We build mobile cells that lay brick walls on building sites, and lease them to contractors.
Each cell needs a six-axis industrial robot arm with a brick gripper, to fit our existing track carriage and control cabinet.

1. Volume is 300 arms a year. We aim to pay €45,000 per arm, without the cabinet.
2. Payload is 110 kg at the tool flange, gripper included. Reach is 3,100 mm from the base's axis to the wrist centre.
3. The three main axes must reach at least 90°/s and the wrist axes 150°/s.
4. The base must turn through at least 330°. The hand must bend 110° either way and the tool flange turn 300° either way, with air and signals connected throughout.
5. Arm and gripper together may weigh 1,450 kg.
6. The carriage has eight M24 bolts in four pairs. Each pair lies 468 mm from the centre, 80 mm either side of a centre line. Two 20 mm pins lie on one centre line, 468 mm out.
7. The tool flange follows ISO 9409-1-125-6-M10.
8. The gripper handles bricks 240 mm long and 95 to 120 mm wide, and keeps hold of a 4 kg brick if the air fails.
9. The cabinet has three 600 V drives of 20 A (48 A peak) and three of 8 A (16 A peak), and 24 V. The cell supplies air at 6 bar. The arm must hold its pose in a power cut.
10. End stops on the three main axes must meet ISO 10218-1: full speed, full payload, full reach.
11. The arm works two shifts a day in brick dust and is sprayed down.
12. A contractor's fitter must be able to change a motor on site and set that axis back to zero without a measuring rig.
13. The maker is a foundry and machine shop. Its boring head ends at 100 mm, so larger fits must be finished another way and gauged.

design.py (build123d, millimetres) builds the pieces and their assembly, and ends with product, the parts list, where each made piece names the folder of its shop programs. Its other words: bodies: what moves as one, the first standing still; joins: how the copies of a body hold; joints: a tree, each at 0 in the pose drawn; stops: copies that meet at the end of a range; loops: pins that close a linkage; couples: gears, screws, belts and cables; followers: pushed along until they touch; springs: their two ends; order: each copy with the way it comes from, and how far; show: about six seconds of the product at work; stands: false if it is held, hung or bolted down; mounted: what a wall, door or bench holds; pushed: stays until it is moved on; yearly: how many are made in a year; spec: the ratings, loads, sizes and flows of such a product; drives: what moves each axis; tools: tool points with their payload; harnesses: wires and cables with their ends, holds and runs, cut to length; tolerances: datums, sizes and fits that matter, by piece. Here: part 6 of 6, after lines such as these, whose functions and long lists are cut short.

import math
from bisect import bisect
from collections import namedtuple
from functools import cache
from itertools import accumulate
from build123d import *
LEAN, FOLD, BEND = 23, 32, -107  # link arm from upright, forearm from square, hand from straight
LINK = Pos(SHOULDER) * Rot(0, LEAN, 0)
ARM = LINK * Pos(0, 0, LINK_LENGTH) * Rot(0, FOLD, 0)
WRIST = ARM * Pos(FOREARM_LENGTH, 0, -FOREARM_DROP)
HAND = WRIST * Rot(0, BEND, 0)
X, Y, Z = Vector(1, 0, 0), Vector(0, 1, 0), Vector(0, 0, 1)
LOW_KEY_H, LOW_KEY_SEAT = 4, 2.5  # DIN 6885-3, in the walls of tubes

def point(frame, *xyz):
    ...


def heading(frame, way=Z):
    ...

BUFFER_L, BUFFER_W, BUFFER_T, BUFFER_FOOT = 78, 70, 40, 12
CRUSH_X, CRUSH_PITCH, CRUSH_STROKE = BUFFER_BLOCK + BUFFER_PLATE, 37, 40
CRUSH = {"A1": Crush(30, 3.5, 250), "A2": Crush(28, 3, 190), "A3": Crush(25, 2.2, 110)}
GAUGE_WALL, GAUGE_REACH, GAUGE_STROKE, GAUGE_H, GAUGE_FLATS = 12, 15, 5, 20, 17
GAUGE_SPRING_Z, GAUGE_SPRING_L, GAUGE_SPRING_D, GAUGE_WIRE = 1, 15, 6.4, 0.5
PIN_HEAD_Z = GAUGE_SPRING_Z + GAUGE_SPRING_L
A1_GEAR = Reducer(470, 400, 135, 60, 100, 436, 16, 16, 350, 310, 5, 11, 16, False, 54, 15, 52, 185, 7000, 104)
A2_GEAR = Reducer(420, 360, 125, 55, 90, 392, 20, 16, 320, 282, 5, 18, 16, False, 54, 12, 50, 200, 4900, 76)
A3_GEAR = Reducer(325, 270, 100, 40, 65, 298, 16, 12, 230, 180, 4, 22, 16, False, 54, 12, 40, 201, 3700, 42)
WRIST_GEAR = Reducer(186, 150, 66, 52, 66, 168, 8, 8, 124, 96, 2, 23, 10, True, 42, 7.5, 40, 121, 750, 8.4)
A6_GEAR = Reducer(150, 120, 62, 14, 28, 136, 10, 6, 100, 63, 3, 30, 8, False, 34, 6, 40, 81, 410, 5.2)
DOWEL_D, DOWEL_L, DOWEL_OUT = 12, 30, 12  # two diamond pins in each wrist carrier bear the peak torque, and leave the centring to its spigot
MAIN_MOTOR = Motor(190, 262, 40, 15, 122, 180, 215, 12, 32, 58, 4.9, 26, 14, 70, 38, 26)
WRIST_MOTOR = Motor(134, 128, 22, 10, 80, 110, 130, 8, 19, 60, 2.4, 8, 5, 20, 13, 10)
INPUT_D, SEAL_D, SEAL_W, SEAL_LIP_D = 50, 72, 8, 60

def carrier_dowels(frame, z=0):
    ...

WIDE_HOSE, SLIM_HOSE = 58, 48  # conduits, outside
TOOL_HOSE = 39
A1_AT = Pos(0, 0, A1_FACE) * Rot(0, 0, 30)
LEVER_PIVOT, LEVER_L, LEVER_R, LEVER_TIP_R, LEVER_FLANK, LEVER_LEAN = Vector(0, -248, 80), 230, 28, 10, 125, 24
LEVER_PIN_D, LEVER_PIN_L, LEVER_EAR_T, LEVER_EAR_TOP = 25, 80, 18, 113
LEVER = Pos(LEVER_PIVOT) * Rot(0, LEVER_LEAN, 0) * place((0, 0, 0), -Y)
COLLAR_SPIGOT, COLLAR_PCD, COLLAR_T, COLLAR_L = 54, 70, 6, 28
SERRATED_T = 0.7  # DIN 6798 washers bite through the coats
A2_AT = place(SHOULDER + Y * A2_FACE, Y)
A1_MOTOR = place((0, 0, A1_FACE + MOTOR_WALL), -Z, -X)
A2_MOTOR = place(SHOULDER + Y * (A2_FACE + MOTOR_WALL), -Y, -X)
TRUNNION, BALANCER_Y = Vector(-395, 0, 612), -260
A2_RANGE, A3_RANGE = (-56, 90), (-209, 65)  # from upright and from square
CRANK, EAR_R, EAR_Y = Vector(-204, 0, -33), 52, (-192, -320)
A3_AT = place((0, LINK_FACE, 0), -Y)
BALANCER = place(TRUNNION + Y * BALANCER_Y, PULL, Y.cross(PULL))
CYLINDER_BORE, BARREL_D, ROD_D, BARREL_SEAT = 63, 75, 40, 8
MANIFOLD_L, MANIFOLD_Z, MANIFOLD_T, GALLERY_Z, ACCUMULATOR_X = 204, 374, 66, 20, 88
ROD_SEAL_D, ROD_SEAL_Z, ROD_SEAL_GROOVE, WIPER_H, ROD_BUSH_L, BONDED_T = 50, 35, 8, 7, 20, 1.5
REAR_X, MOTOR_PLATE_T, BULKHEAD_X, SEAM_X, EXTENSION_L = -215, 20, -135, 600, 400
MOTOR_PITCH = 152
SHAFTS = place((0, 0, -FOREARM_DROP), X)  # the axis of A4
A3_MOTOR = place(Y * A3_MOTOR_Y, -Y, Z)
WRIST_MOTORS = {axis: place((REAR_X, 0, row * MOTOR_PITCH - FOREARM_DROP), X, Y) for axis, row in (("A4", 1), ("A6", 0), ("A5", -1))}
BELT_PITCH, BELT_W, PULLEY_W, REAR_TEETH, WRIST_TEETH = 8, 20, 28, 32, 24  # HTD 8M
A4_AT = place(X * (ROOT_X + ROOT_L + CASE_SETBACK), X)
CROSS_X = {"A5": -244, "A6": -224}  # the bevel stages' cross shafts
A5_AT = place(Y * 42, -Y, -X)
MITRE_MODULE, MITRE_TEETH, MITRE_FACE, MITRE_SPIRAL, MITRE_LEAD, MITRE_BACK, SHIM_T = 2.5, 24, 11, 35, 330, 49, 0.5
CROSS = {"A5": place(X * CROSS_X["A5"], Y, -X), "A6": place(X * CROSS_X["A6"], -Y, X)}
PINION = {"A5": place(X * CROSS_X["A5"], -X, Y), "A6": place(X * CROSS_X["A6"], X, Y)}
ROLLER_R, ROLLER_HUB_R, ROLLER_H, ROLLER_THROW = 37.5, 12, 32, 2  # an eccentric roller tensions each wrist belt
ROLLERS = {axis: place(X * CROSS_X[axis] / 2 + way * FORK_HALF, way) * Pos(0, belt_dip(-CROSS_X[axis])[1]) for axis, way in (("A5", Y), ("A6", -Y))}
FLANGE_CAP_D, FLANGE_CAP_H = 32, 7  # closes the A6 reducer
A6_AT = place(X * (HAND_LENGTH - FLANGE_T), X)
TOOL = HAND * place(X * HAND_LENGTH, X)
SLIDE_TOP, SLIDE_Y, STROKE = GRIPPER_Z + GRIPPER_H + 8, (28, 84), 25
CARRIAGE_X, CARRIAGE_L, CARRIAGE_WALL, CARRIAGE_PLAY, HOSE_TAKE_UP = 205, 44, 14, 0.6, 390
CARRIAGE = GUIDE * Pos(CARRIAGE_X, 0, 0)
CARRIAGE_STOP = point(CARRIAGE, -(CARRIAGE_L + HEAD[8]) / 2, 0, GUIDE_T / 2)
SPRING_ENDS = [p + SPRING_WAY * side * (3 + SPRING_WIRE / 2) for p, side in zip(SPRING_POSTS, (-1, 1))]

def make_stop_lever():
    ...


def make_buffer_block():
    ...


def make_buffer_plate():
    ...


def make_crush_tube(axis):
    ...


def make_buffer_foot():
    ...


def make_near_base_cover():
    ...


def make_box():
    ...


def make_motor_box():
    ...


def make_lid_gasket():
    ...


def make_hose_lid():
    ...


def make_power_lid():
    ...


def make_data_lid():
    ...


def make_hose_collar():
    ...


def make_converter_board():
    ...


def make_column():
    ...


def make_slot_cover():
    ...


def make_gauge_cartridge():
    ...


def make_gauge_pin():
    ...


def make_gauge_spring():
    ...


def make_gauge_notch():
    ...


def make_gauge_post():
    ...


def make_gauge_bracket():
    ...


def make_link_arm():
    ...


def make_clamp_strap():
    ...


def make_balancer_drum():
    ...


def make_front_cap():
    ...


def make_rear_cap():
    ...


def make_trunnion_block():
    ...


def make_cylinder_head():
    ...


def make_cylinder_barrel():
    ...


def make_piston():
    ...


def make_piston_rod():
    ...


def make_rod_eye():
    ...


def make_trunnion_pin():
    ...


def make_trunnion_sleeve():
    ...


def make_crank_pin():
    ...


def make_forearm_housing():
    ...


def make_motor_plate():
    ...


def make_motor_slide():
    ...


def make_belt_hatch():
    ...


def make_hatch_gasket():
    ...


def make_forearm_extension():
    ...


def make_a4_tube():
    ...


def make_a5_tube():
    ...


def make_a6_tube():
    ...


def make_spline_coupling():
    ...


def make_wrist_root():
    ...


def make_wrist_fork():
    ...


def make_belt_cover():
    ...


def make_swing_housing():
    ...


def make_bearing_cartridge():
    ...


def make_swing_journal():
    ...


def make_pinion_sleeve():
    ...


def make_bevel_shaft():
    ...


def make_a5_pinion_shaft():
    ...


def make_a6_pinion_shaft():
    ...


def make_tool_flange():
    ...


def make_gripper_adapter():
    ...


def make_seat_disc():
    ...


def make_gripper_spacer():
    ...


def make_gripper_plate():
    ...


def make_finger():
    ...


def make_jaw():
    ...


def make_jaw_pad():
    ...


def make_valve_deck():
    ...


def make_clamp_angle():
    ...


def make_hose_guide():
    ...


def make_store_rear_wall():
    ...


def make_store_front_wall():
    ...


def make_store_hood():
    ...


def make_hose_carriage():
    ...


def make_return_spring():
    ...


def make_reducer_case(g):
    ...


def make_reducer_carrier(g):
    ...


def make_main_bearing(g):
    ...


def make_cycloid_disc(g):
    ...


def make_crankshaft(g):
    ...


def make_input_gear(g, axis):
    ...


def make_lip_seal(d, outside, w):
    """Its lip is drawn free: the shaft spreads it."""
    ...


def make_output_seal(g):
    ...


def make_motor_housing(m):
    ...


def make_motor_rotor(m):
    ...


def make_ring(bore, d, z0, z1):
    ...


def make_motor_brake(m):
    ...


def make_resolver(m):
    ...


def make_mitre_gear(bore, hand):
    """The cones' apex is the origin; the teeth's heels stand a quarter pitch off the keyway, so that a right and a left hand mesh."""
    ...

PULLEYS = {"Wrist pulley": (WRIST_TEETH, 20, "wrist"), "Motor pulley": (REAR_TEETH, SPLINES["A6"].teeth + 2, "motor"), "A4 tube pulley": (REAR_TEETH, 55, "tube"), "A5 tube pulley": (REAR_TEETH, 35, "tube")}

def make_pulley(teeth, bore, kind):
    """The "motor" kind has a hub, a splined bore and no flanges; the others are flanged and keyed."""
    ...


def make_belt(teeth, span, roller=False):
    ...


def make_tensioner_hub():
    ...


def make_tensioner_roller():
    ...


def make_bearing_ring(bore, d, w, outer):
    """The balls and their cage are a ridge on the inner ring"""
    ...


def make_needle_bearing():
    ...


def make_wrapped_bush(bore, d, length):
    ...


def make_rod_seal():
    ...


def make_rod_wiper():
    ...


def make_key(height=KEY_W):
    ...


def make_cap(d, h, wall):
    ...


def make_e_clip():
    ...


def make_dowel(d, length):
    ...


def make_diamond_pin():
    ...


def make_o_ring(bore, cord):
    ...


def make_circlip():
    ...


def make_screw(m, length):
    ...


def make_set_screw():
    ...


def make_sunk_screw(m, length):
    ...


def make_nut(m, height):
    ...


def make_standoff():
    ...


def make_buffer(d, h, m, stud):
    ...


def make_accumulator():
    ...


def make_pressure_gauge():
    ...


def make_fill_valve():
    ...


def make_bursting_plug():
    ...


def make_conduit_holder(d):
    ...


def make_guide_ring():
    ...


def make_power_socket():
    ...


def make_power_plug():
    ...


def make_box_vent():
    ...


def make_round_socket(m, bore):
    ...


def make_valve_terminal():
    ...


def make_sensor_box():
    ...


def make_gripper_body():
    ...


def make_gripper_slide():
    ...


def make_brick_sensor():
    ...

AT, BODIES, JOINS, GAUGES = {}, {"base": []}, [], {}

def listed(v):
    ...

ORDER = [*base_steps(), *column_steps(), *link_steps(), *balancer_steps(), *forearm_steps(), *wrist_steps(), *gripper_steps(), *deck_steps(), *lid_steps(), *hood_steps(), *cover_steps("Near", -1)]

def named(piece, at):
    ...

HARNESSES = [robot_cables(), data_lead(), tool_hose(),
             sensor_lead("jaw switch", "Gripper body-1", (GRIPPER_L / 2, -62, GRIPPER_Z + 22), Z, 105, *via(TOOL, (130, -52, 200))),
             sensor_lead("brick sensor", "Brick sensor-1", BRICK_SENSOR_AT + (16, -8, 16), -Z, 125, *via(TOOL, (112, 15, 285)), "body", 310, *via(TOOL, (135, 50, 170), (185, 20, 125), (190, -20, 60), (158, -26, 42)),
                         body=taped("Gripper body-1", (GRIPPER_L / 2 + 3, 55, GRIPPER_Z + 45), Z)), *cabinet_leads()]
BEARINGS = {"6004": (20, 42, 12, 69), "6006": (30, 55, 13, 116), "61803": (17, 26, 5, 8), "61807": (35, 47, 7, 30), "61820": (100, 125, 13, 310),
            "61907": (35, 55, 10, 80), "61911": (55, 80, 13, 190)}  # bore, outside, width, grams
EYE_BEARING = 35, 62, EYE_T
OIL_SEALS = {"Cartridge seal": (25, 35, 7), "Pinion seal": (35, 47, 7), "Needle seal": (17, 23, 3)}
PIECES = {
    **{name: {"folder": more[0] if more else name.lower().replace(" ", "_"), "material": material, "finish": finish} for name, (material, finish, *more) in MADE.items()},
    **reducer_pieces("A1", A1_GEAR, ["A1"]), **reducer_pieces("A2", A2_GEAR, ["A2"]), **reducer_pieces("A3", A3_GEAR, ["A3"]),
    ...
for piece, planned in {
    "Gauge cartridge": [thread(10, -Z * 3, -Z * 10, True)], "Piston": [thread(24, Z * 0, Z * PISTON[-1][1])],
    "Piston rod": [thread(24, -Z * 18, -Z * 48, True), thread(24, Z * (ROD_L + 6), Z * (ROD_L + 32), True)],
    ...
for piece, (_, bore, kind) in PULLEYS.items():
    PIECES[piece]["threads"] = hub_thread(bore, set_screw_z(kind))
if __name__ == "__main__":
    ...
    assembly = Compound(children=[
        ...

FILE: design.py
        AT["Connector box"][0] * make_box(),  # Connector box-1
        *[at * make_lid_gasket() for at in AT["Lid gasket"]],  # Lid gasket
        *[at * make_hose_lid() for at in AT["Hose lid"]],  # Hose lid
        *[at * make_screw(5, 16) for at in AT["Screw M5x16"]],  # Screw M5x16
        *[at * make_hose_collar() for at in AT["Hose collar"]],  # Hose collar
        *[at * make_screw(4, 10) for at in AT["Screw M4x10"]],  # Screw M4x10
        *[at * make_screw(6, 16) for at in AT["Screw M6x16"]],  # Screw M6x16
        AT["Slim grommet"][0] * make_ring(24, SLIM_HOSE + 1, 0, COLLAR_L),  # Slim grommet-1
        AT["Column"][0] * make_column(),  # Column-1
        *[at * make_conduit_holder(WIDE_HOSE) for at in AT["Wide conduit holder"]],  # Wide conduit holder
        *[at * make_buffer_foot() for at in AT["Buffer foot"]],  # Buffer foot
        *[at * make_crush_tube("A1") for at in AT["A1 crush tube"]],  # A1 crush tube

        *[at * make_crush_tube("A2") for at in AT["A2 crush tube"]],  # A2 crush tube
        *[at * make_crush_tube("A3") for at in AT["A3 crush tube"]],  # A3 crush tube
        *[at * make_buffer_plate() for at in AT["Buffer plate"]],  # Buffer plate
        *[at * make_buffer_block() for at in AT["Buffer block"]],  # Buffer block
        *[at * make_screw(6, 50) for at in AT["Screw M6x50"]],  # Screw M6x50
        AT["Stop lever"][0] * make_stop_lever(),  # Stop lever-1
        AT["Lever pin"][0] * make_dowel(LEVER_PIN_D + 0.02, LEVER_PIN_L),  # Lever pin-1
        *[at * make_ring(6.4, 11, 0, SERRATED_T) for at in AT["Serrated washer"]],  # Serrated washer
        AT["Screw M6x10"][0] * make_screw(6, 10),  # Screw M6x10-1
        AT["Earth nut"][0] * make_nut(6, 5.2),  # Earth nut-1
        AT["Gauge post"][0] * make_gauge_post(),  # Gauge post-1
        *[at * make_gauge_notch() for at in AT["Gauge notch"]],  # Gauge notch
        *[at * make_gauge_bracket() for at in AT["Gauge bracket"]],  # Gauge bracket
        *[at * make_sunk_screw(5, 25) for at in AT["Bracket screw"]],  # Bracket screw
        *[at * make_gauge_spring() for at in AT["Gauge spring"]],  # Gauge spring
        *[at * make_gauge_pin() for at in AT["Gauge pin"]],  # Gauge pin
        *[at * make_e_clip() for at in AT["Gauge clip"]],  # Gauge clip
        *[at * make_cap(18.8, 8.5, 1.5) for at in AT["Gauge cap"]],  # Gauge cap
        *[at * make_gauge_cartridge() for at in AT["Gauge cartridge"]],  # Gauge cartridge
        *[at * make_o_ring(240, 3) for at in AT["O-ring 240x3"]],  # O-ring 240x3
        *[at * make_lip_seal(INPUT_D, SEAL_D, SEAL_W) for at in AT["Input seal"]],  # Input seal
        *[at * make_motor_housing(MAIN_MOTOR) for at in AT["Main motor housing"]],  # Main motor housing
        *[at * make_motor_brake(MAIN_MOTOR) for at in AT["Main motor brake"]],  # Main motor brake
        *[at * make_resolver(MAIN_MOTOR) for at in AT["Main motor resolver"]],  # Main motor resolver
        *[at * make_motor_rotor(MAIN_MOTOR) for at in AT["Main motor rotor"]],  # Main motor rotor
        *[at * make_screw(12, 35) for at in AT["Screw M12x35"]],  # Screw M12x35
        AT["Slot cover"][0] * make_slot_cover(),  # Slot cover-1
        AT["Link arm"][0] * make_link_arm(),  # Link arm-1
        AT["O-ring 360x3"][0] * make_o_ring(360, 3),  # O-ring 360x3-1
        AT["O-ring 145x3"][0] * make_o_ring(145, 3),  # O-ring 145x3-1
        AT["A2 reducer case"][0] * make_reducer_case(A2_GEAR),  # A2 reducer case-1
        AT["A2 reducer carrier"][0] * make_reducer_carrier(A2_GEAR),  # A2 reducer carrier-1
        AT["A2 input gear"][0] * make_input_gear(A2_GEAR, "A2"),  # A2 input gear-1
        *[at * make_main_bearing(A2_GEAR) for at in AT["A2 main bearing"]],  # A2 main bearing
        AT["A2 output seal"][0] * make_output_seal(A2_GEAR),  # A2 output seal-1
        *[at * make_cycloid_disc(A2_GEAR) for at in AT["A2 cycloid disc"]],  # A2 cycloid disc
        *[at * make_crankshaft(A2_GEAR) for at in AT["A2 crankshaft"]],  # A2 crankshaft
        AT["Trunnion block"][0] * make_trunnion_block(),  # Trunnion block-1
        *[at * make_wrapped_bush(50, 55, 40) for at in AT["Trunnion bush"]],  # Trunnion bush
        AT["Cylinder barrel"][0] * make_cylinder_barrel(),  # Cylinder barrel-1
        AT["O-ring 72x2"][0] * make_o_ring(72, 2),  # O-ring 72x2-1
        AT["Piston rod"][0] * make_piston_rod(),  # Piston rod-1
        AT["O-ring 27x2"][0] * make_o_ring(27, 2),  # O-ring 27x2-1
        AT["Piston"][0] * make_piston(),  # Piston-1
        AT["Piston seal"][0] * make_ring(56.6, CYLINDER_BORE + 1, -2.5, 2.5),  # Piston seal-1
        AT["Cylinder head"][0] * make_cylinder_head(),  # Cylinder head-1
        AT["Rod bush"][0] * make_wrapped_bush(ROD_D, 44, ROD_BUSH_L),  # Rod bush-1
        AT["Rod seal"][0] * make_rod_seal(),  # Rod seal-1
        AT["Rod wiper"][0] * make_rod_wiper(),  # Rod wiper-1
        AT["Bursting plug"][0] * make_bursting_plug(),  # Bursting plug-1
        *[at * make_ring(10.7, 16, 0, BONDED_T) for at in AT["Bonded seal M10"]],  # Bonded seal M10
        AT["Pressure gauge"][0] * make_pressure_gauge(),  # Pressure gauge-1
        AT["Fill valve"][0] * make_fill_valve(),  # Fill valve-1
        *[at * make_ring(18.7, 26, 0, BONDED_T) for at in AT["Bonded seal M18"]],  # Bonded seal M18
        *[at * make_accumulator() for at in AT["Accumulator"]],  # Accumulator
        AT["Front cap"][0] * make_front_cap(),  # Front cap-1
        *[at * make_ring(0, 12, -440, 0) for at in AT["Tie rod"]],  # Tie rod
        *[at * make_nut(12, 10.8) for at in AT["Tie rod nut"]],  # Tie rod nut
        AT["Rod eye"][0] * make_rod_eye(),  # Rod eye-1
        AT["Bearing NNF5007 outer"][0] * make_bearing_ring(*EYE_BEARING, True),  # Bearing NNF5007 outer-1
        AT["Bearing NNF5007 inner"][0] * make_bearing_ring(*EYE_BEARING, False),  # Bearing NNF5007 inner-1
        AT["Balancer drum"][0] * make_balancer_drum(),  # Balancer drum-1
        *[at * make_screw(6, 20) for at in AT["Screw M6x20"]],  # Screw M6x20
        AT["Rear cap"][0] * make_rear_cap(),  # Rear cap-1
        *[at * make_trunnion_sleeve() for at in AT["Trunnion sleeve"]],  # Trunnion sleeve
        AT["Trunnion pin"][0] * make_trunnion_pin(),  # Trunnion pin-1
        AT["Circlip"][0] * make_circlip(),  # Circlip-1
        AT["Crank pin"][0] * make_crank_pin(),  # Crank pin-1
        AT["Crank screw"][0] * make_screw(12, 130),  # Crank screw-1
        *[at * make_screw(16, 30) for at in AT["Pocket screw"]],  # Pocket screw
        AT["Forearm housing"][0] * make_forearm_housing(),  # Forearm housing-1
        AT["O-ring 270x3"][0] * make_o_ring(270, 3),  # O-ring 270x3-1
        AT["A3 reducer case"][0] * make_reducer_case(A3_GEAR),  # A3 reducer case-1
        AT["A3 reducer carrier"][0] * make_reducer_carrier(A3_GEAR),  # A3 reducer carrier-1
        AT["A3 input gear"][0] * make_input_gear(A3_GEAR, "A3"),  # A3 input gear-1
        *[at * make_main_bearing(A3_GEAR) for at in AT["A3 main bearing"]],  # A3 main bearing
        AT["A3 output seal"][0] * make_output_seal(A3_GEAR),  # A3 output seal-1
        *[at * make_cycloid_disc(A3_GEAR) for at in AT["A3 cycloid disc"]],  # A3 cycloid disc
        *[at * make_crankshaft(A3_GEAR) for at in AT["A3 crankshaft"]],  # A3 crankshaft
        *[at * make_screw(12, 50) for at in AT["Screw M12x50"]],  # Screw M12x50
        *[at * make_ring(17, 30, 0, 3) for at in AT["Washer"]],  # Washer
        AT["A4 drive tube"][0] * make_a4_tube(),  # A4 drive tube-1
        *[at * make_bearing_ring(*BEARINGS["61911"][:3], True) for at in AT["Bearing 61911 outer"]],  # Bearing 61911 outer
        *[at * make_bearing_ring(*BEARINGS["61911"][:3], False) for at in AT["Bearing 61911 inner"]],  # Bearing 61911 inner
        AT["Bearing 61807 outer"][0] * make_bearing_ring(*BEARINGS["61807"][:3], True),  # Bearing 61807 outer-1
        AT["Bearing 61807 inner"][0] * make_bearing_ring(*BEARINGS["61807"][:3], False),  # Bearing 61807 inner-1
        *[at * make_bearing_ring(*BEARINGS["61803"][:3], True) for at in AT["Bearing 61803 outer"]],  # Bearing 61803 outer
        *[at * make_bearing_ring(*BEARINGS["61803"][:3], False) for at in AT["Bearing 61803 inner"]],  # Bearing 61803 inner
        *[at * make_key(LOW_KEY_H) for at in AT["Low key"]],  # Low key
        *[at * make_spline_coupling() for at in AT["Spline coupling"]],  # Spline coupling
        AT["A4 tube pulley"][0] * make_pulley(*PULLEYS["A4 tube pulley"]),  # A4 tube pulley-1
        *[at * make_set_screw() for at in AT["Set screw"]],  # Set screw
        *[at * make_belt(REAR_TEETH, MOTOR_PITCH) for at in AT["Motor belt"]],  # Motor belt
        AT["A5 drive tube"][0] * make_a5_tube(),  # A5 drive tube-1
        AT["A5 tube pulley"][0] * make_pulley(*PULLEYS["A5 tube pulley"]),  # A5 tube pulley-1
        AT["Motor plate"][0] * make_motor_plate(),  # Motor plate-1
        *[at * make_motor_slide() for at in AT["Motor slide"]],  # Motor slide
        *[at * make_screw(5, 45) for at in AT["Screw M5x45"]],  # Screw M5x45
        *[at * make_hatch_gasket() for at in AT["Hatch gasket"]],  # Hatch gasket
        *[at * make_belt_hatch() for at in AT["Belt hatch"]],  # Belt hatch
        AT["Bearing 61907 outer"][0] * make_bearing_ring(*BEARINGS["61907"][:3], True),  # Bearing 61907 outer-1
        AT["Bearing 61907 inner"][0] * make_bearing_ring(*BEARINGS["61907"][:3], False),  # Bearing 61907 inner-1
        *[at * make_screw(8, 35) for at in AT["Screw M8x35"]],  # Screw M8x35
        *[at * make_motor_housing(WRIST_MOTOR) for at in AT["Wrist motor housing"]],  # Wrist motor housing
        *[at * make_motor_brake(WRIST_MOTOR) for at in AT["Wrist motor brake"]],  # Wrist motor brake
        *[at * make_resolver(WRIST_MOTOR) for at in AT["Wrist motor resolver"]],  # Wrist motor resolver
        *[at * make_motor_rotor(WRIST_MOTOR) for at in AT["Wrist motor rotor"]],  # Wrist motor rotor
        *[at * make_pulley(*PULLEYS["Motor pulley"]) for at in AT["Motor pulley"]],  # Motor pulley
        *[at * make_screw(8, 25) for at in AT["Screw M8x25"]],  # Screw M8x25
        AT["A6 drive tube"][0] * make_a6_tube(),  # A6 drive tube-1
        AT["Forearm extension"][0] * make_forearm_extension(),  # Forearm extension-1
        *[at * make_screw(8, 30) for at in AT["Screw M8x30"]],  # Screw M8x30
        AT["Wrist fork"][0] * make_wrist_fork(),  # Wrist fork-1
        *[at * make_buffer(20, 15, 6, 18) for at in AT["A5 stop buffer"]],  # A5 stop buffer
        *[at * make_bearing_ring(*BEARINGS["6004"][:3], True) for at in AT["Bearing 6004 outer"]],  # Bearing 6004 outer
        *[at * make_bearing_ring(*BEARINGS["6004"][:3], False) for at in AT["Bearing 6004 inner"]],  # Bearing 6004 inner
        AT["A6 pinion shaft"][0] * make_a6_pinion_shaft(),  # A6 pinion shaft-1
        *[at * make_key() for at in AT["Key"]],  # Key
        *[at * make_mitre_gear(20, 1) for at in AT["Bevel gear"]],  # Bevel gear
        *[at * make_mitre_gear(20, -1) for at in AT["Left bevel gear"]],  # Left bevel gear
        *[at * make_ring(20.1, 26, 0, SHIM_T) for at in AT["Shim"]],  # Shim
        AT["Wide shim"][0] * make_ring(30.1, 37, 0, SHIM_T),  # Wide shim-1
        *[at * make_o_ring(63, 2) for at in AT["O-ring 63x2"]],  # O-ring 63x2
        *[at * make_lip_seal(*OIL_SEALS["Cartridge seal"]) for at in AT["Cartridge seal"]],  # Cartridge seal
        AT["Pinion sleeve"][0] * make_pinion_sleeve(),  # Pinion sleeve-1
        *[at * make_bearing_ring(*BEARINGS["6006"][:3], True) for at in AT["Bearing 6006 outer"]],  # Bearing 6006 outer
        *[at * make_bearing_ring(*BEARINGS["6006"][:3], False) for at in AT["Bearing 6006 inner"]],  # Bearing 6006 inner
        AT["A5 pinion shaft"][0] * make_a5_pinion_shaft(),  # A5 pinion shaft-1
        AT["Pinion seal"][0] * make_lip_seal(*OIL_SEALS["Pinion seal"]),  # Pinion seal-1
        AT["Needle seal"][0] * make_lip_seal(*OIL_SEALS["Needle seal"]),  # Needle seal-1
        AT["Needle bearing"][0] * make_needle_bearing(),  # Needle bearing-1
        AT["Hollow bevel gear"][0] * make_mitre_gear(30, -1),  # Hollow bevel gear-1
        *[at * make_bearing_cartridge() for at in AT["Bearing cartridge"]],  # Bearing cartridge
        *[at * make_bevel_shaft() for at in AT["Bevel shaft"]],  # Bevel shaft
        AT["Swing housing"][0] * make_swing_housing(),  # Swing housing-1
        AT["O-ring 120x2"][0] * make_o_ring(120, 2),  # O-ring 120x2-1
        AT["A6 reducer case"][0] * make_reducer_case(A6_GEAR),  # A6 reducer case-1
        AT["A6 reducer carrier"][0] * make_reducer_carrier(A6_GEAR),  # A6 reducer carrier-1
        AT["A6 input gear"][0] * make_input_gear(A6_GEAR, "A6"),  # A6 input gear-1
        *[at * make_main_bearing(A6_GEAR) for at in AT["A6 main bearing"]],  # A6 main bearing
        AT["A6 output seal"][0] * make_output_seal(A6_GEAR),  # A6 output seal-1
        *[at * make_cycloid_disc(A6_GEAR) for at in AT["A6 cycloid disc"]],  # A6 cycloid disc
        *[at * make_crankshaft(A6_GEAR) for at in AT["A6 crankshaft"]],  # A6 crankshaft
        *[at * make_screw(6, 25) for at in AT["Screw M6x25"]],  # Screw M6x25
        AT["Tool flange"][0] * make_tool_flange(),  # Tool flange-1
        AT["Flange cap"][0] * make_cap(FLANGE_CAP_D + 0.2, FLANGE_CAP_H, 2),  # Flange cap-1
        *[at * make_reducer_case(WRIST_GEAR) for at in AT["Wrist reducer case"]],  # Wrist reducer case
        *[at * make_reducer_carrier(WRIST_GEAR) for at in AT["Wrist reducer carrier"]],  # Wrist reducer carrier
        AT["A5 input gear"][0] * make_input_gear(WRIST_GEAR, "A5"),  # A5 input gear-1
        *[at * make_main_bearing(WRIST_GEAR) for at in AT["Wrist main bearing"]],  # Wrist main bearing
        *[at * make_output_seal(WRIST_GEAR) for at in AT["Wrist output seal"]],  # Wrist output seal
        *[at * make_cycloid_disc(WRIST_GEAR) for at in AT["Wrist cycloid disc"]],  # Wrist cycloid disc
        *[at * make_crankshaft(WRIST_GEAR) for at in AT["Wrist crankshaft"]],  # Wrist crankshaft
        *[at * make_screw(10, 70) for at in AT["Screw M10x70"]],  # Screw M10x70
        AT["Bearing 61820 outer"][0] * make_bearing_ring(*BEARINGS["61820"][:3], True),  # Bearing 61820 outer-1
        AT["Bearing 61820 inner"][0] * make_bearing_ring(*BEARINGS["61820"][:3], False),  # Bearing 61820 inner-1
        AT["Swing journal"][0] * make_swing_journal(),  # Swing journal-1
        *[at * make_screw(6, 40) for at in AT["Screw M6x40"]],  # Screw M6x40
        *[at * make_pulley(*PULLEYS["Wrist pulley"]) for at in AT["Wrist pulley"]],  # Wrist pulley
        AT["A5 wrist belt"][0] * make_belt(WRIST_TEETH, -CROSS_X["A5"], roller=True),  # A5 wrist belt-1
        *[at * make_tensioner_hub() for at in AT["Tensioner hub"]],  # Tensioner hub
        *[at * make_tensioner_roller() for at in AT["Tensioner roller"]],  # Tensioner roller
        *[at * make_screw(8, 40) for at in AT["Screw M8x40"]],  # Screw M8x40
        *[at * make_belt_cover() for at in AT["Belt cover"]],  # Belt cover
        *[at * make_screw(5, 25) for at in AT["Screw M5x25"]],  # Screw M5x25
        AT["A6 wrist belt"][0] * make_belt(WRIST_TEETH, -CROSS_X["A6"], roller=True),  # A6 wrist belt-1
        AT["Wrist root"][0] * make_wrist_root(),  # Wrist root-1
        AT["A4 input gear"][0] * make_input_gear(WRIST_GEAR, "A4"),  # A4 input gear-1
        *[at * make_screw(8, 140) for at in AT["Screw M8x140"]],  # Screw M8x140
        AT["Dowel"][0] * make_ring(0, 10, 0, 20),  # Dowel-1
        AT["Gripper adapter"][0] * make_gripper_adapter(),  # Gripper adapter-1
        *[at * make_screw(10, 35) for at in AT["Screw M10x35"]],  # Screw M10x35
        AT["Seat disc"][0] * make_seat_disc(),  # Seat disc-1
        *[at * make_conduit_holder(TOOL_HOSE) for at in AT["Tool conduit holder"]],  # Tool conduit holder
        *[at * make_screw(4, 16) for at in AT["Screw M4x16"]],  # Screw M4x16
        AT["Gripper spacer"][0] * make_gripper_spacer(),  # Gripper spacer-1
        AT["Sensor box"][0] * make_sensor_box(),  # Sensor box-1
        AT["Gripper plate"][0] * make_gripper_plate(),  # Gripper plate-1
        *[at * make_screw(8, 150) for at in AT["Screw M8x150"]],  # Screw M8x150
        AT["Gripper body"][0] * make_gripper_body(),  # Gripper body-1
        *[at * make_gripper_slide() for at in AT["Gripper slide"]],  # Gripper slide
        *[at * make_screw(8, 110) for at in AT["Screw M8x110"]],  # Screw M8x110
        AT["Brick sensor"][0] * make_brick_sensor(),  # Brick sensor-1
        *[at * make_finger() for at in AT["Finger"]],  # Finger
        *[at * make_jaw() for at in AT["Jaw"]],  # Jaw
        *[at * make_jaw_pad() for at in AT["Jaw pad"]],  # Jaw pad
        AT["Valve deck"][0] * make_valve_deck(),  # Valve deck-1
        *[at * make_sunk_screw(10, 25) for at in AT["Deck screw"]],  # Deck screw
        AT["Valve terminal"][0] * make_valve_terminal(),  # Valve terminal-1
        AT["Store rear wall"][0] * make_store_rear_wall(),  # Store rear wall-1
        AT["Store front wall"][0] * make_store_front_wall(),  # Store front wall-1
        *[at * make_screw(5, 20) for at in AT["Screw M5x20"]],  # Screw M5x20
        AT["Store hood"][0] * make_store_hood(),  # Store hood-1
        AT["Inlet grommet"][0] * make_ring(15, SLIM_HOSE + 1, 0, COLLAR_L),  # Inlet grommet-1
        *[at * make_guide_ring() for at in AT["Guide ring"]],  # Guide ring
        AT["Hose carriage"][0] * make_hose_carriage(),  # Hose carriage-1
        *[at * make_nut(6, 5.2) for at in AT["Post nut"]],  # Post nut
        AT["Return spring"][0] * make_return_spring(),  # Return spring-1
        AT["Hose guide"][0] * make_hose_guide(),  # Hose guide-1
        AT["Power lid"][0] * make_power_lid(),  # Power lid-1
        AT["Power socket"][0] * make_power_socket(),  # Power socket-1
        *[at * make_screw(4, 8) for at in AT["Screw M4x8"]],  # Screw M4x8
        AT["Data lid"][0] * make_data_lid(),  # Data lid-1
        AT["Data socket"][0] * make_round_socket(20, 16),  # Data socket-1
        AT["Bus socket"][0] * make_round_socket(16, 12),  # Bus socket-1
        AT["Air socket"][0] * make_round_socket(16, 8),  # Air socket-1
        *[at * make_standoff() for at in AT["Standoff"]],  # Standoff
        AT["Converter board"][0] * make_converter_board(),  # Converter board-1
        *[at * make_screw(3, 6) for at in AT["Screw M3x6"]],  # Screw M3x6
        AT["Clamp strap"][0] * make_clamp_strap(),  # Clamp strap-1
        AT["Clamp angle"][0] * make_clamp_angle(),  # Clamp angle-1
        AT["Motor box"][0] * make_motor_box(),  # Motor box-1
        AT["Box vent"][0] * make_box_vent(),  # Box vent-1
        AT["Power plug"][0] * make_power_plug(),  # Power plug-1
        *[at * make_diamond_pin() for at in AT["Diamond pin"]],  # Diamond pin
        AT["Carriage grommet"][0] * make_ring(TOOL_HOSE - 1, SLIM_HOSE + 1, 0, COLLAR_L),  # Carriage grommet-1
        AT["Near base cover"][0] * make_near_base_cover(),  # Near base cover-1
    ])


def hinge(name, on, moves, frame, way=Z, ends=None, pose=0):
    return {"name": name, "type": "hinge", "on": on, "moves": moves, "at": listed(frame.position), "axis": listed(heading(frame, way)), **({"range": [end - pose for end in ends]} if ends else {})}


def geared(follows, drive, ratio, follower, driver, **how):
    return {"follows": follows, "drive": drive, "between": [follower, driver], **({"ratio": ratio} if ratio else {}), **how}


def servo(joint, motor_name, number, rated, peak, speed, **more):
    return {"joint": joint, "by": [f"{motor_name} motor housing-{number}", f"{motor_name} motor rotor-{number}"], "rated": rated, "peak": peak, "speed": speed, "brake": True, **more}


product = {
    "name": "Six-axis industrial robot arm with brick gripper",
    "yearly": 300,
    "pieces": PIECES,
    "bodies": BODIES,
    "joins": JOINS,
    "joints": [
        # A1, A2, A3 and A5 have hard stops just beyond their ranges
        hinge("A1", "base", "column", A1_AT, Z, (-185, 185)), hinge("A2", "column", "link", A2_AT, Z, A2_RANGE, LEAN), hinge("A3", "link", "forearm", ARM * A3_AT, -Z, A3_RANGE, FOLD),
        hinge("A4", "forearm", "fork", WRIST * A4_AT, Z, (-350, 350)), hinge("A5", "fork", "swing", WRIST, Y, (-125, 125), BEND), hinge("A6", "swing", "flange", HAND * A6_AT, Z, (-350, 350)),
        hinge("A1 rotor", "column", "A1 rotor", A1_MOTOR, -Z), hinge("A2 rotor", "column", "A2 rotor", A2_MOTOR, -Z), hinge("A3 rotor", "forearm", "A3 rotor", ARM * A3_MOTOR, -Z),
        hinge("A4 tube", "forearm", "A4 tube", ARM * SHAFTS * Pos(0, 0, BULKHEAD_X)), hinge("A4 rotor", "forearm", "A4 rotor", ARM * WRIST_MOTORS["A4"]),
        hinge("A5 input", "swing", "A5 input", WRIST * A5_AT, -Z), hinge("A5 cross shaft", "fork", "A5 cross shaft", WRIST * CROSS["A5"]),
        hinge("A5 tube", "fork", "A5 tube", WRIST * PINION["A5"], -Z), hinge("A5 rotor", "forearm", "A5 rotor", ARM * WRIST_MOTORS["A5"]),
        hinge("A6 nose shaft", "swing", "A6 nose shaft", HAND, X), hinge("A6 swing shaft", "swing", "A6 swing shaft", WRIST, -Y),
        hinge("A6 cross shaft", "fork", "A6 cross shaft", WRIST * CROSS["A6"]), hinge("A6 tube", "fork", "A6 tube", WRIST * PINION["A6"]),
        *[hinge(f"{axis} roller", "fork", f"{axis} roller", WRIST * at * Pos(0, 0, ROLLER_H / 2)) for axis, at in ROLLERS.items()],
        hinge("balancer swing", "column", "cylinder", BALANCER, Y),
        hinge("stop lever", "base", "stop lever", LEVER * Pos(0, 0, BUFFER_T / 2), Z, (0, 2 * LEVER_LEAN)),
        *[{"name": pin, "type": "slide", "on": body, "moves": pin, "at": listed(at.position), "axis": listed(-heading(at)), "range": [0, GAUGE_STROKE]} for pin, (body, at) in GAUGES.items()],
        {"name": "balancer stroke", "type": "slide", "on": "cylinder", "moves": "rod", "at": listed(point(BALANCER, 0, 0, MANIFOLD_Z)), "axis": listed(heading(BALANCER)), "range": [-26, 216]},
        {"name": "hose take-up", "type": "slide", "on": "forearm", "moves": "carriage", "at": listed((ARM * CARRIAGE).position), "axis": listed(heading(ARM * CARRIAGE, X)), "range": [0, HOSE_TAKE_UP]},
        *[{"name": jaw, "type": "slide", "on": "flange", "moves": jaw, "at": listed(point(TOOL, 0, side * sum(SLIDE_Y) / 2, SLIDE_TOP - 25)), "axis": listed(heading(TOOL, Y * -side)), "range": [0, STROKE]}
          for jaw, side in (("near jaw", 1), ("far jaw", -1))],
    ],
    "loops": [{"between": ["rod", "link"], "at": listed(point(LINK, CRANK + Y * BALANCER_Y)), "axis": listed(Y)}],
    "stops": [*[{"joint": jaw, "at": end, "between": [f"Gripper slide-{k}", "Gripper body-1"]} for k, jaw in ((1, "near jaw"), (2, "far jaw")) for end in (0, STROKE)],
              {"joint": "hose take-up", "at": 0, "between": ["Hose carriage-1", named("Screw M8x16", ARM * Pos(CARRIAGE_STOP))]},
              {"joint": "hose take-up", "at": HOSE_TAKE_UP, "between": ["Hose carriage-1", "Guide ring-2"]},
              *[{"joint": "stop lever", "at": end, "between": ["Stop lever-1", f"Buffer block-{k}"]} for k, end in ((1, 0), (2, 2 * LEVER_LEAN))],
              *[{"joint": pin, "at": end, "between": [f"Gauge {part}-{k}", f"Gauge cartridge-{k}"]} for k, pin in enumerate(GAUGES, 1) for part, end in (("clip", 0), ("pin", GAUGE_STROKE))]],
    "followers": [{"joint": "stop lever", "between": ["Stop lever-1", "Column-1"], "pushed": True}],
    "springs": [{"copy": "Return spring-1", "from": ["forearm", listed(point(ARM, SPRING_ENDS[0]))], "to": ["carriage", listed(point(ARM, SPRING_ENDS[1]))]},
                *[{"copy": f"Gauge spring-{k}", "from": [body, listed(point(at, 0, 0, GAUGE_SPRING_Z))], "to": [pin, listed(point(at, 0, 0, PIN_HEAD_Z))]} for k, (pin, (body, at)) in enumerate(GAUGES.items(), 1)]],
    "couples": [
        geared("A1 rotor", "A1", A1_GEAR.ratio, "A1 input gear-1", "A1 reducer carrier-1", unit=True),
        geared("A2 rotor", "A2", -A2_GEAR.ratio, "A2 input gear-1", "A2 reducer case-1", unit=True),
        geared("A3 rotor", "A3", -A3_GEAR.ratio, "A3 input gear-1", "A3 reducer carrier-1", unit=True),
        geared("A4 tube", "A4", WRIST_GEAR.ratio, "A4 input gear-1", "Wrist reducer carrier-2", unit=True),
        geared("A4 rotor", "A4 tube", None, "Motor pulley-1", "A4 tube pulley-1", belt="Motor belt-1"),
        geared("A5 input", "A5", WRIST_GEAR.ratio - 1, "A5 input gear-1", "Wrist reducer carrier-1", unit=True),
        geared("A5 cross shaft", "A5 input", None, "Wrist pulley-1", "Wrist pulley-2", belt="A5 wrist belt-1"),
        geared("A5 tube", "A5 cross shaft", 1, "Hollow bevel gear-1", "Bevel gear-1"),
        geared("A5 rotor", "A5 tube", None, "Motor pulley-2", "A5 tube pulley-1", belt="Motor belt-2"),  # it makes up A4's turn as well
        geared("A6 nose shaft", "A6", A6_GEAR.ratio, "A6 input gear-1", "A6 reducer carrier-1", unit=True),
        geared("A6 swing shaft", "A6 nose shaft", -1, "Bevel gear-3", "Left bevel gear-2"),
        geared("A6 cross shaft", "A6 swing shaft", None, "Wrist pulley-3", "Wrist pulley-4", belt="A6 wrist belt-1"),  # it makes up A5's turn as well
        geared("A6 tube", "A6 cross shaft", -1, "Left bevel gear-1", "Bevel gear-2"),
    ],
    "drives": [
        # Rated is what motor and reducer hold without end at standstill, with 85% through the gears; peak is for seconds.
        # A2's figures are motor and reducer alone; the counterbalance takes the rest of the arm's weight
        servo("A1", "Main", 1, 4000, 10000, 110), servo("A2", "Main", 2, 4400, 11000, 110), servo("A3", "Main", 3, 3700, 9000, 100),
        # A6's motor turns with A5 as well as with A4
        servo("A4", "Wrist", 1, 750, 1800, 170), servo("A5", "Wrist", 2, 750, 1800, 170, **{"with": "A4"}), servo("A6", "Wrist", 3, 400, 1000, 238, **{"with": "A4"}),
        *[{"joint": jaw, "by": ["Gripper body-1", f"Gripper slide-{k}"], "rated": 450, "peak": 450, "speed": 100} for k, jaw in ((1, "near jaw"), (2, "far jaw"))],
    ],
    "tools": [{"on": "Tool flange-1", "at": listed(TOOL.position), "payload_kg": 110}],
    # the pins' holes for the wrist reducers are jig-bored
    "tolerances": {piece: {"features": [{"at": listed(p), "size": "H7", "position": 0.04} for p in carrier_dowels(at, (DOWEL_L - DOWEL_OUT) / 2)]} for piece, at in (("Wrist fork", A4_AT), ("Swing housing", A5_AT))},
    "harnesses": HARNESSES,
    "order": ORDER,
    "show": [
        {"move": {"A1": 25, "A2": 14, "A3": -16, "A5": 144, "A6": 25}, "seconds": 1.4},
        {"move": {"near jaw": 9.5, "far jaw": 9.5}, "seconds": 0.3},
        {"move": {"A1": 0, "A2": -8, "A3": -10, "A4": 180, "A5": 214, "A6": 0}, "seconds": 1.5},
        {"move": {"A1": -75, "A2": 27, "A3": -42, "A4": 0, "A5": 157, "A6": -110}, "seconds": 1.7},
        {"move": {"near jaw": 0, "far jaw": 0}, "seconds": 0.3},
        {"move": {"A1": 0, "A2": 0, "A3": 0, "A5": 0, "A6": 0}, "seconds": 1.5},
    ],
    "stands": False,
    "mounted": ["Base frame-1"],
    "spec": {"grams": 1300000, "mates": [["Tool flange-1", "PCD 125"]],
             # what the buffer at each end of a main axis takes, once
             "buffers": [{"joint": axis, "by": f"{axis} crush tube", "joules": tube.kn * CRUSH_STROKE, "newtons": 1000 * tube.kn, "stroke": CRUSH_STROKE} for axis, tube in CRUSH.items()],
             # the counterbalance's oil, from the cylinder's rod side to each accumulator
             "flows": [{"of": "oil", "bar": 175, "bore": 5, "in": listed(point(BALANCER, side * (ROD_D + CYLINDER_BORE) / 4, 0, MANIFOLD_Z)),
                        "out": listed(point(BALANCER, side * ACCUMULATOR_X, 0, MANIFOLD_Z + GALLERY_Z))} for side in (-1, 1)]},
}
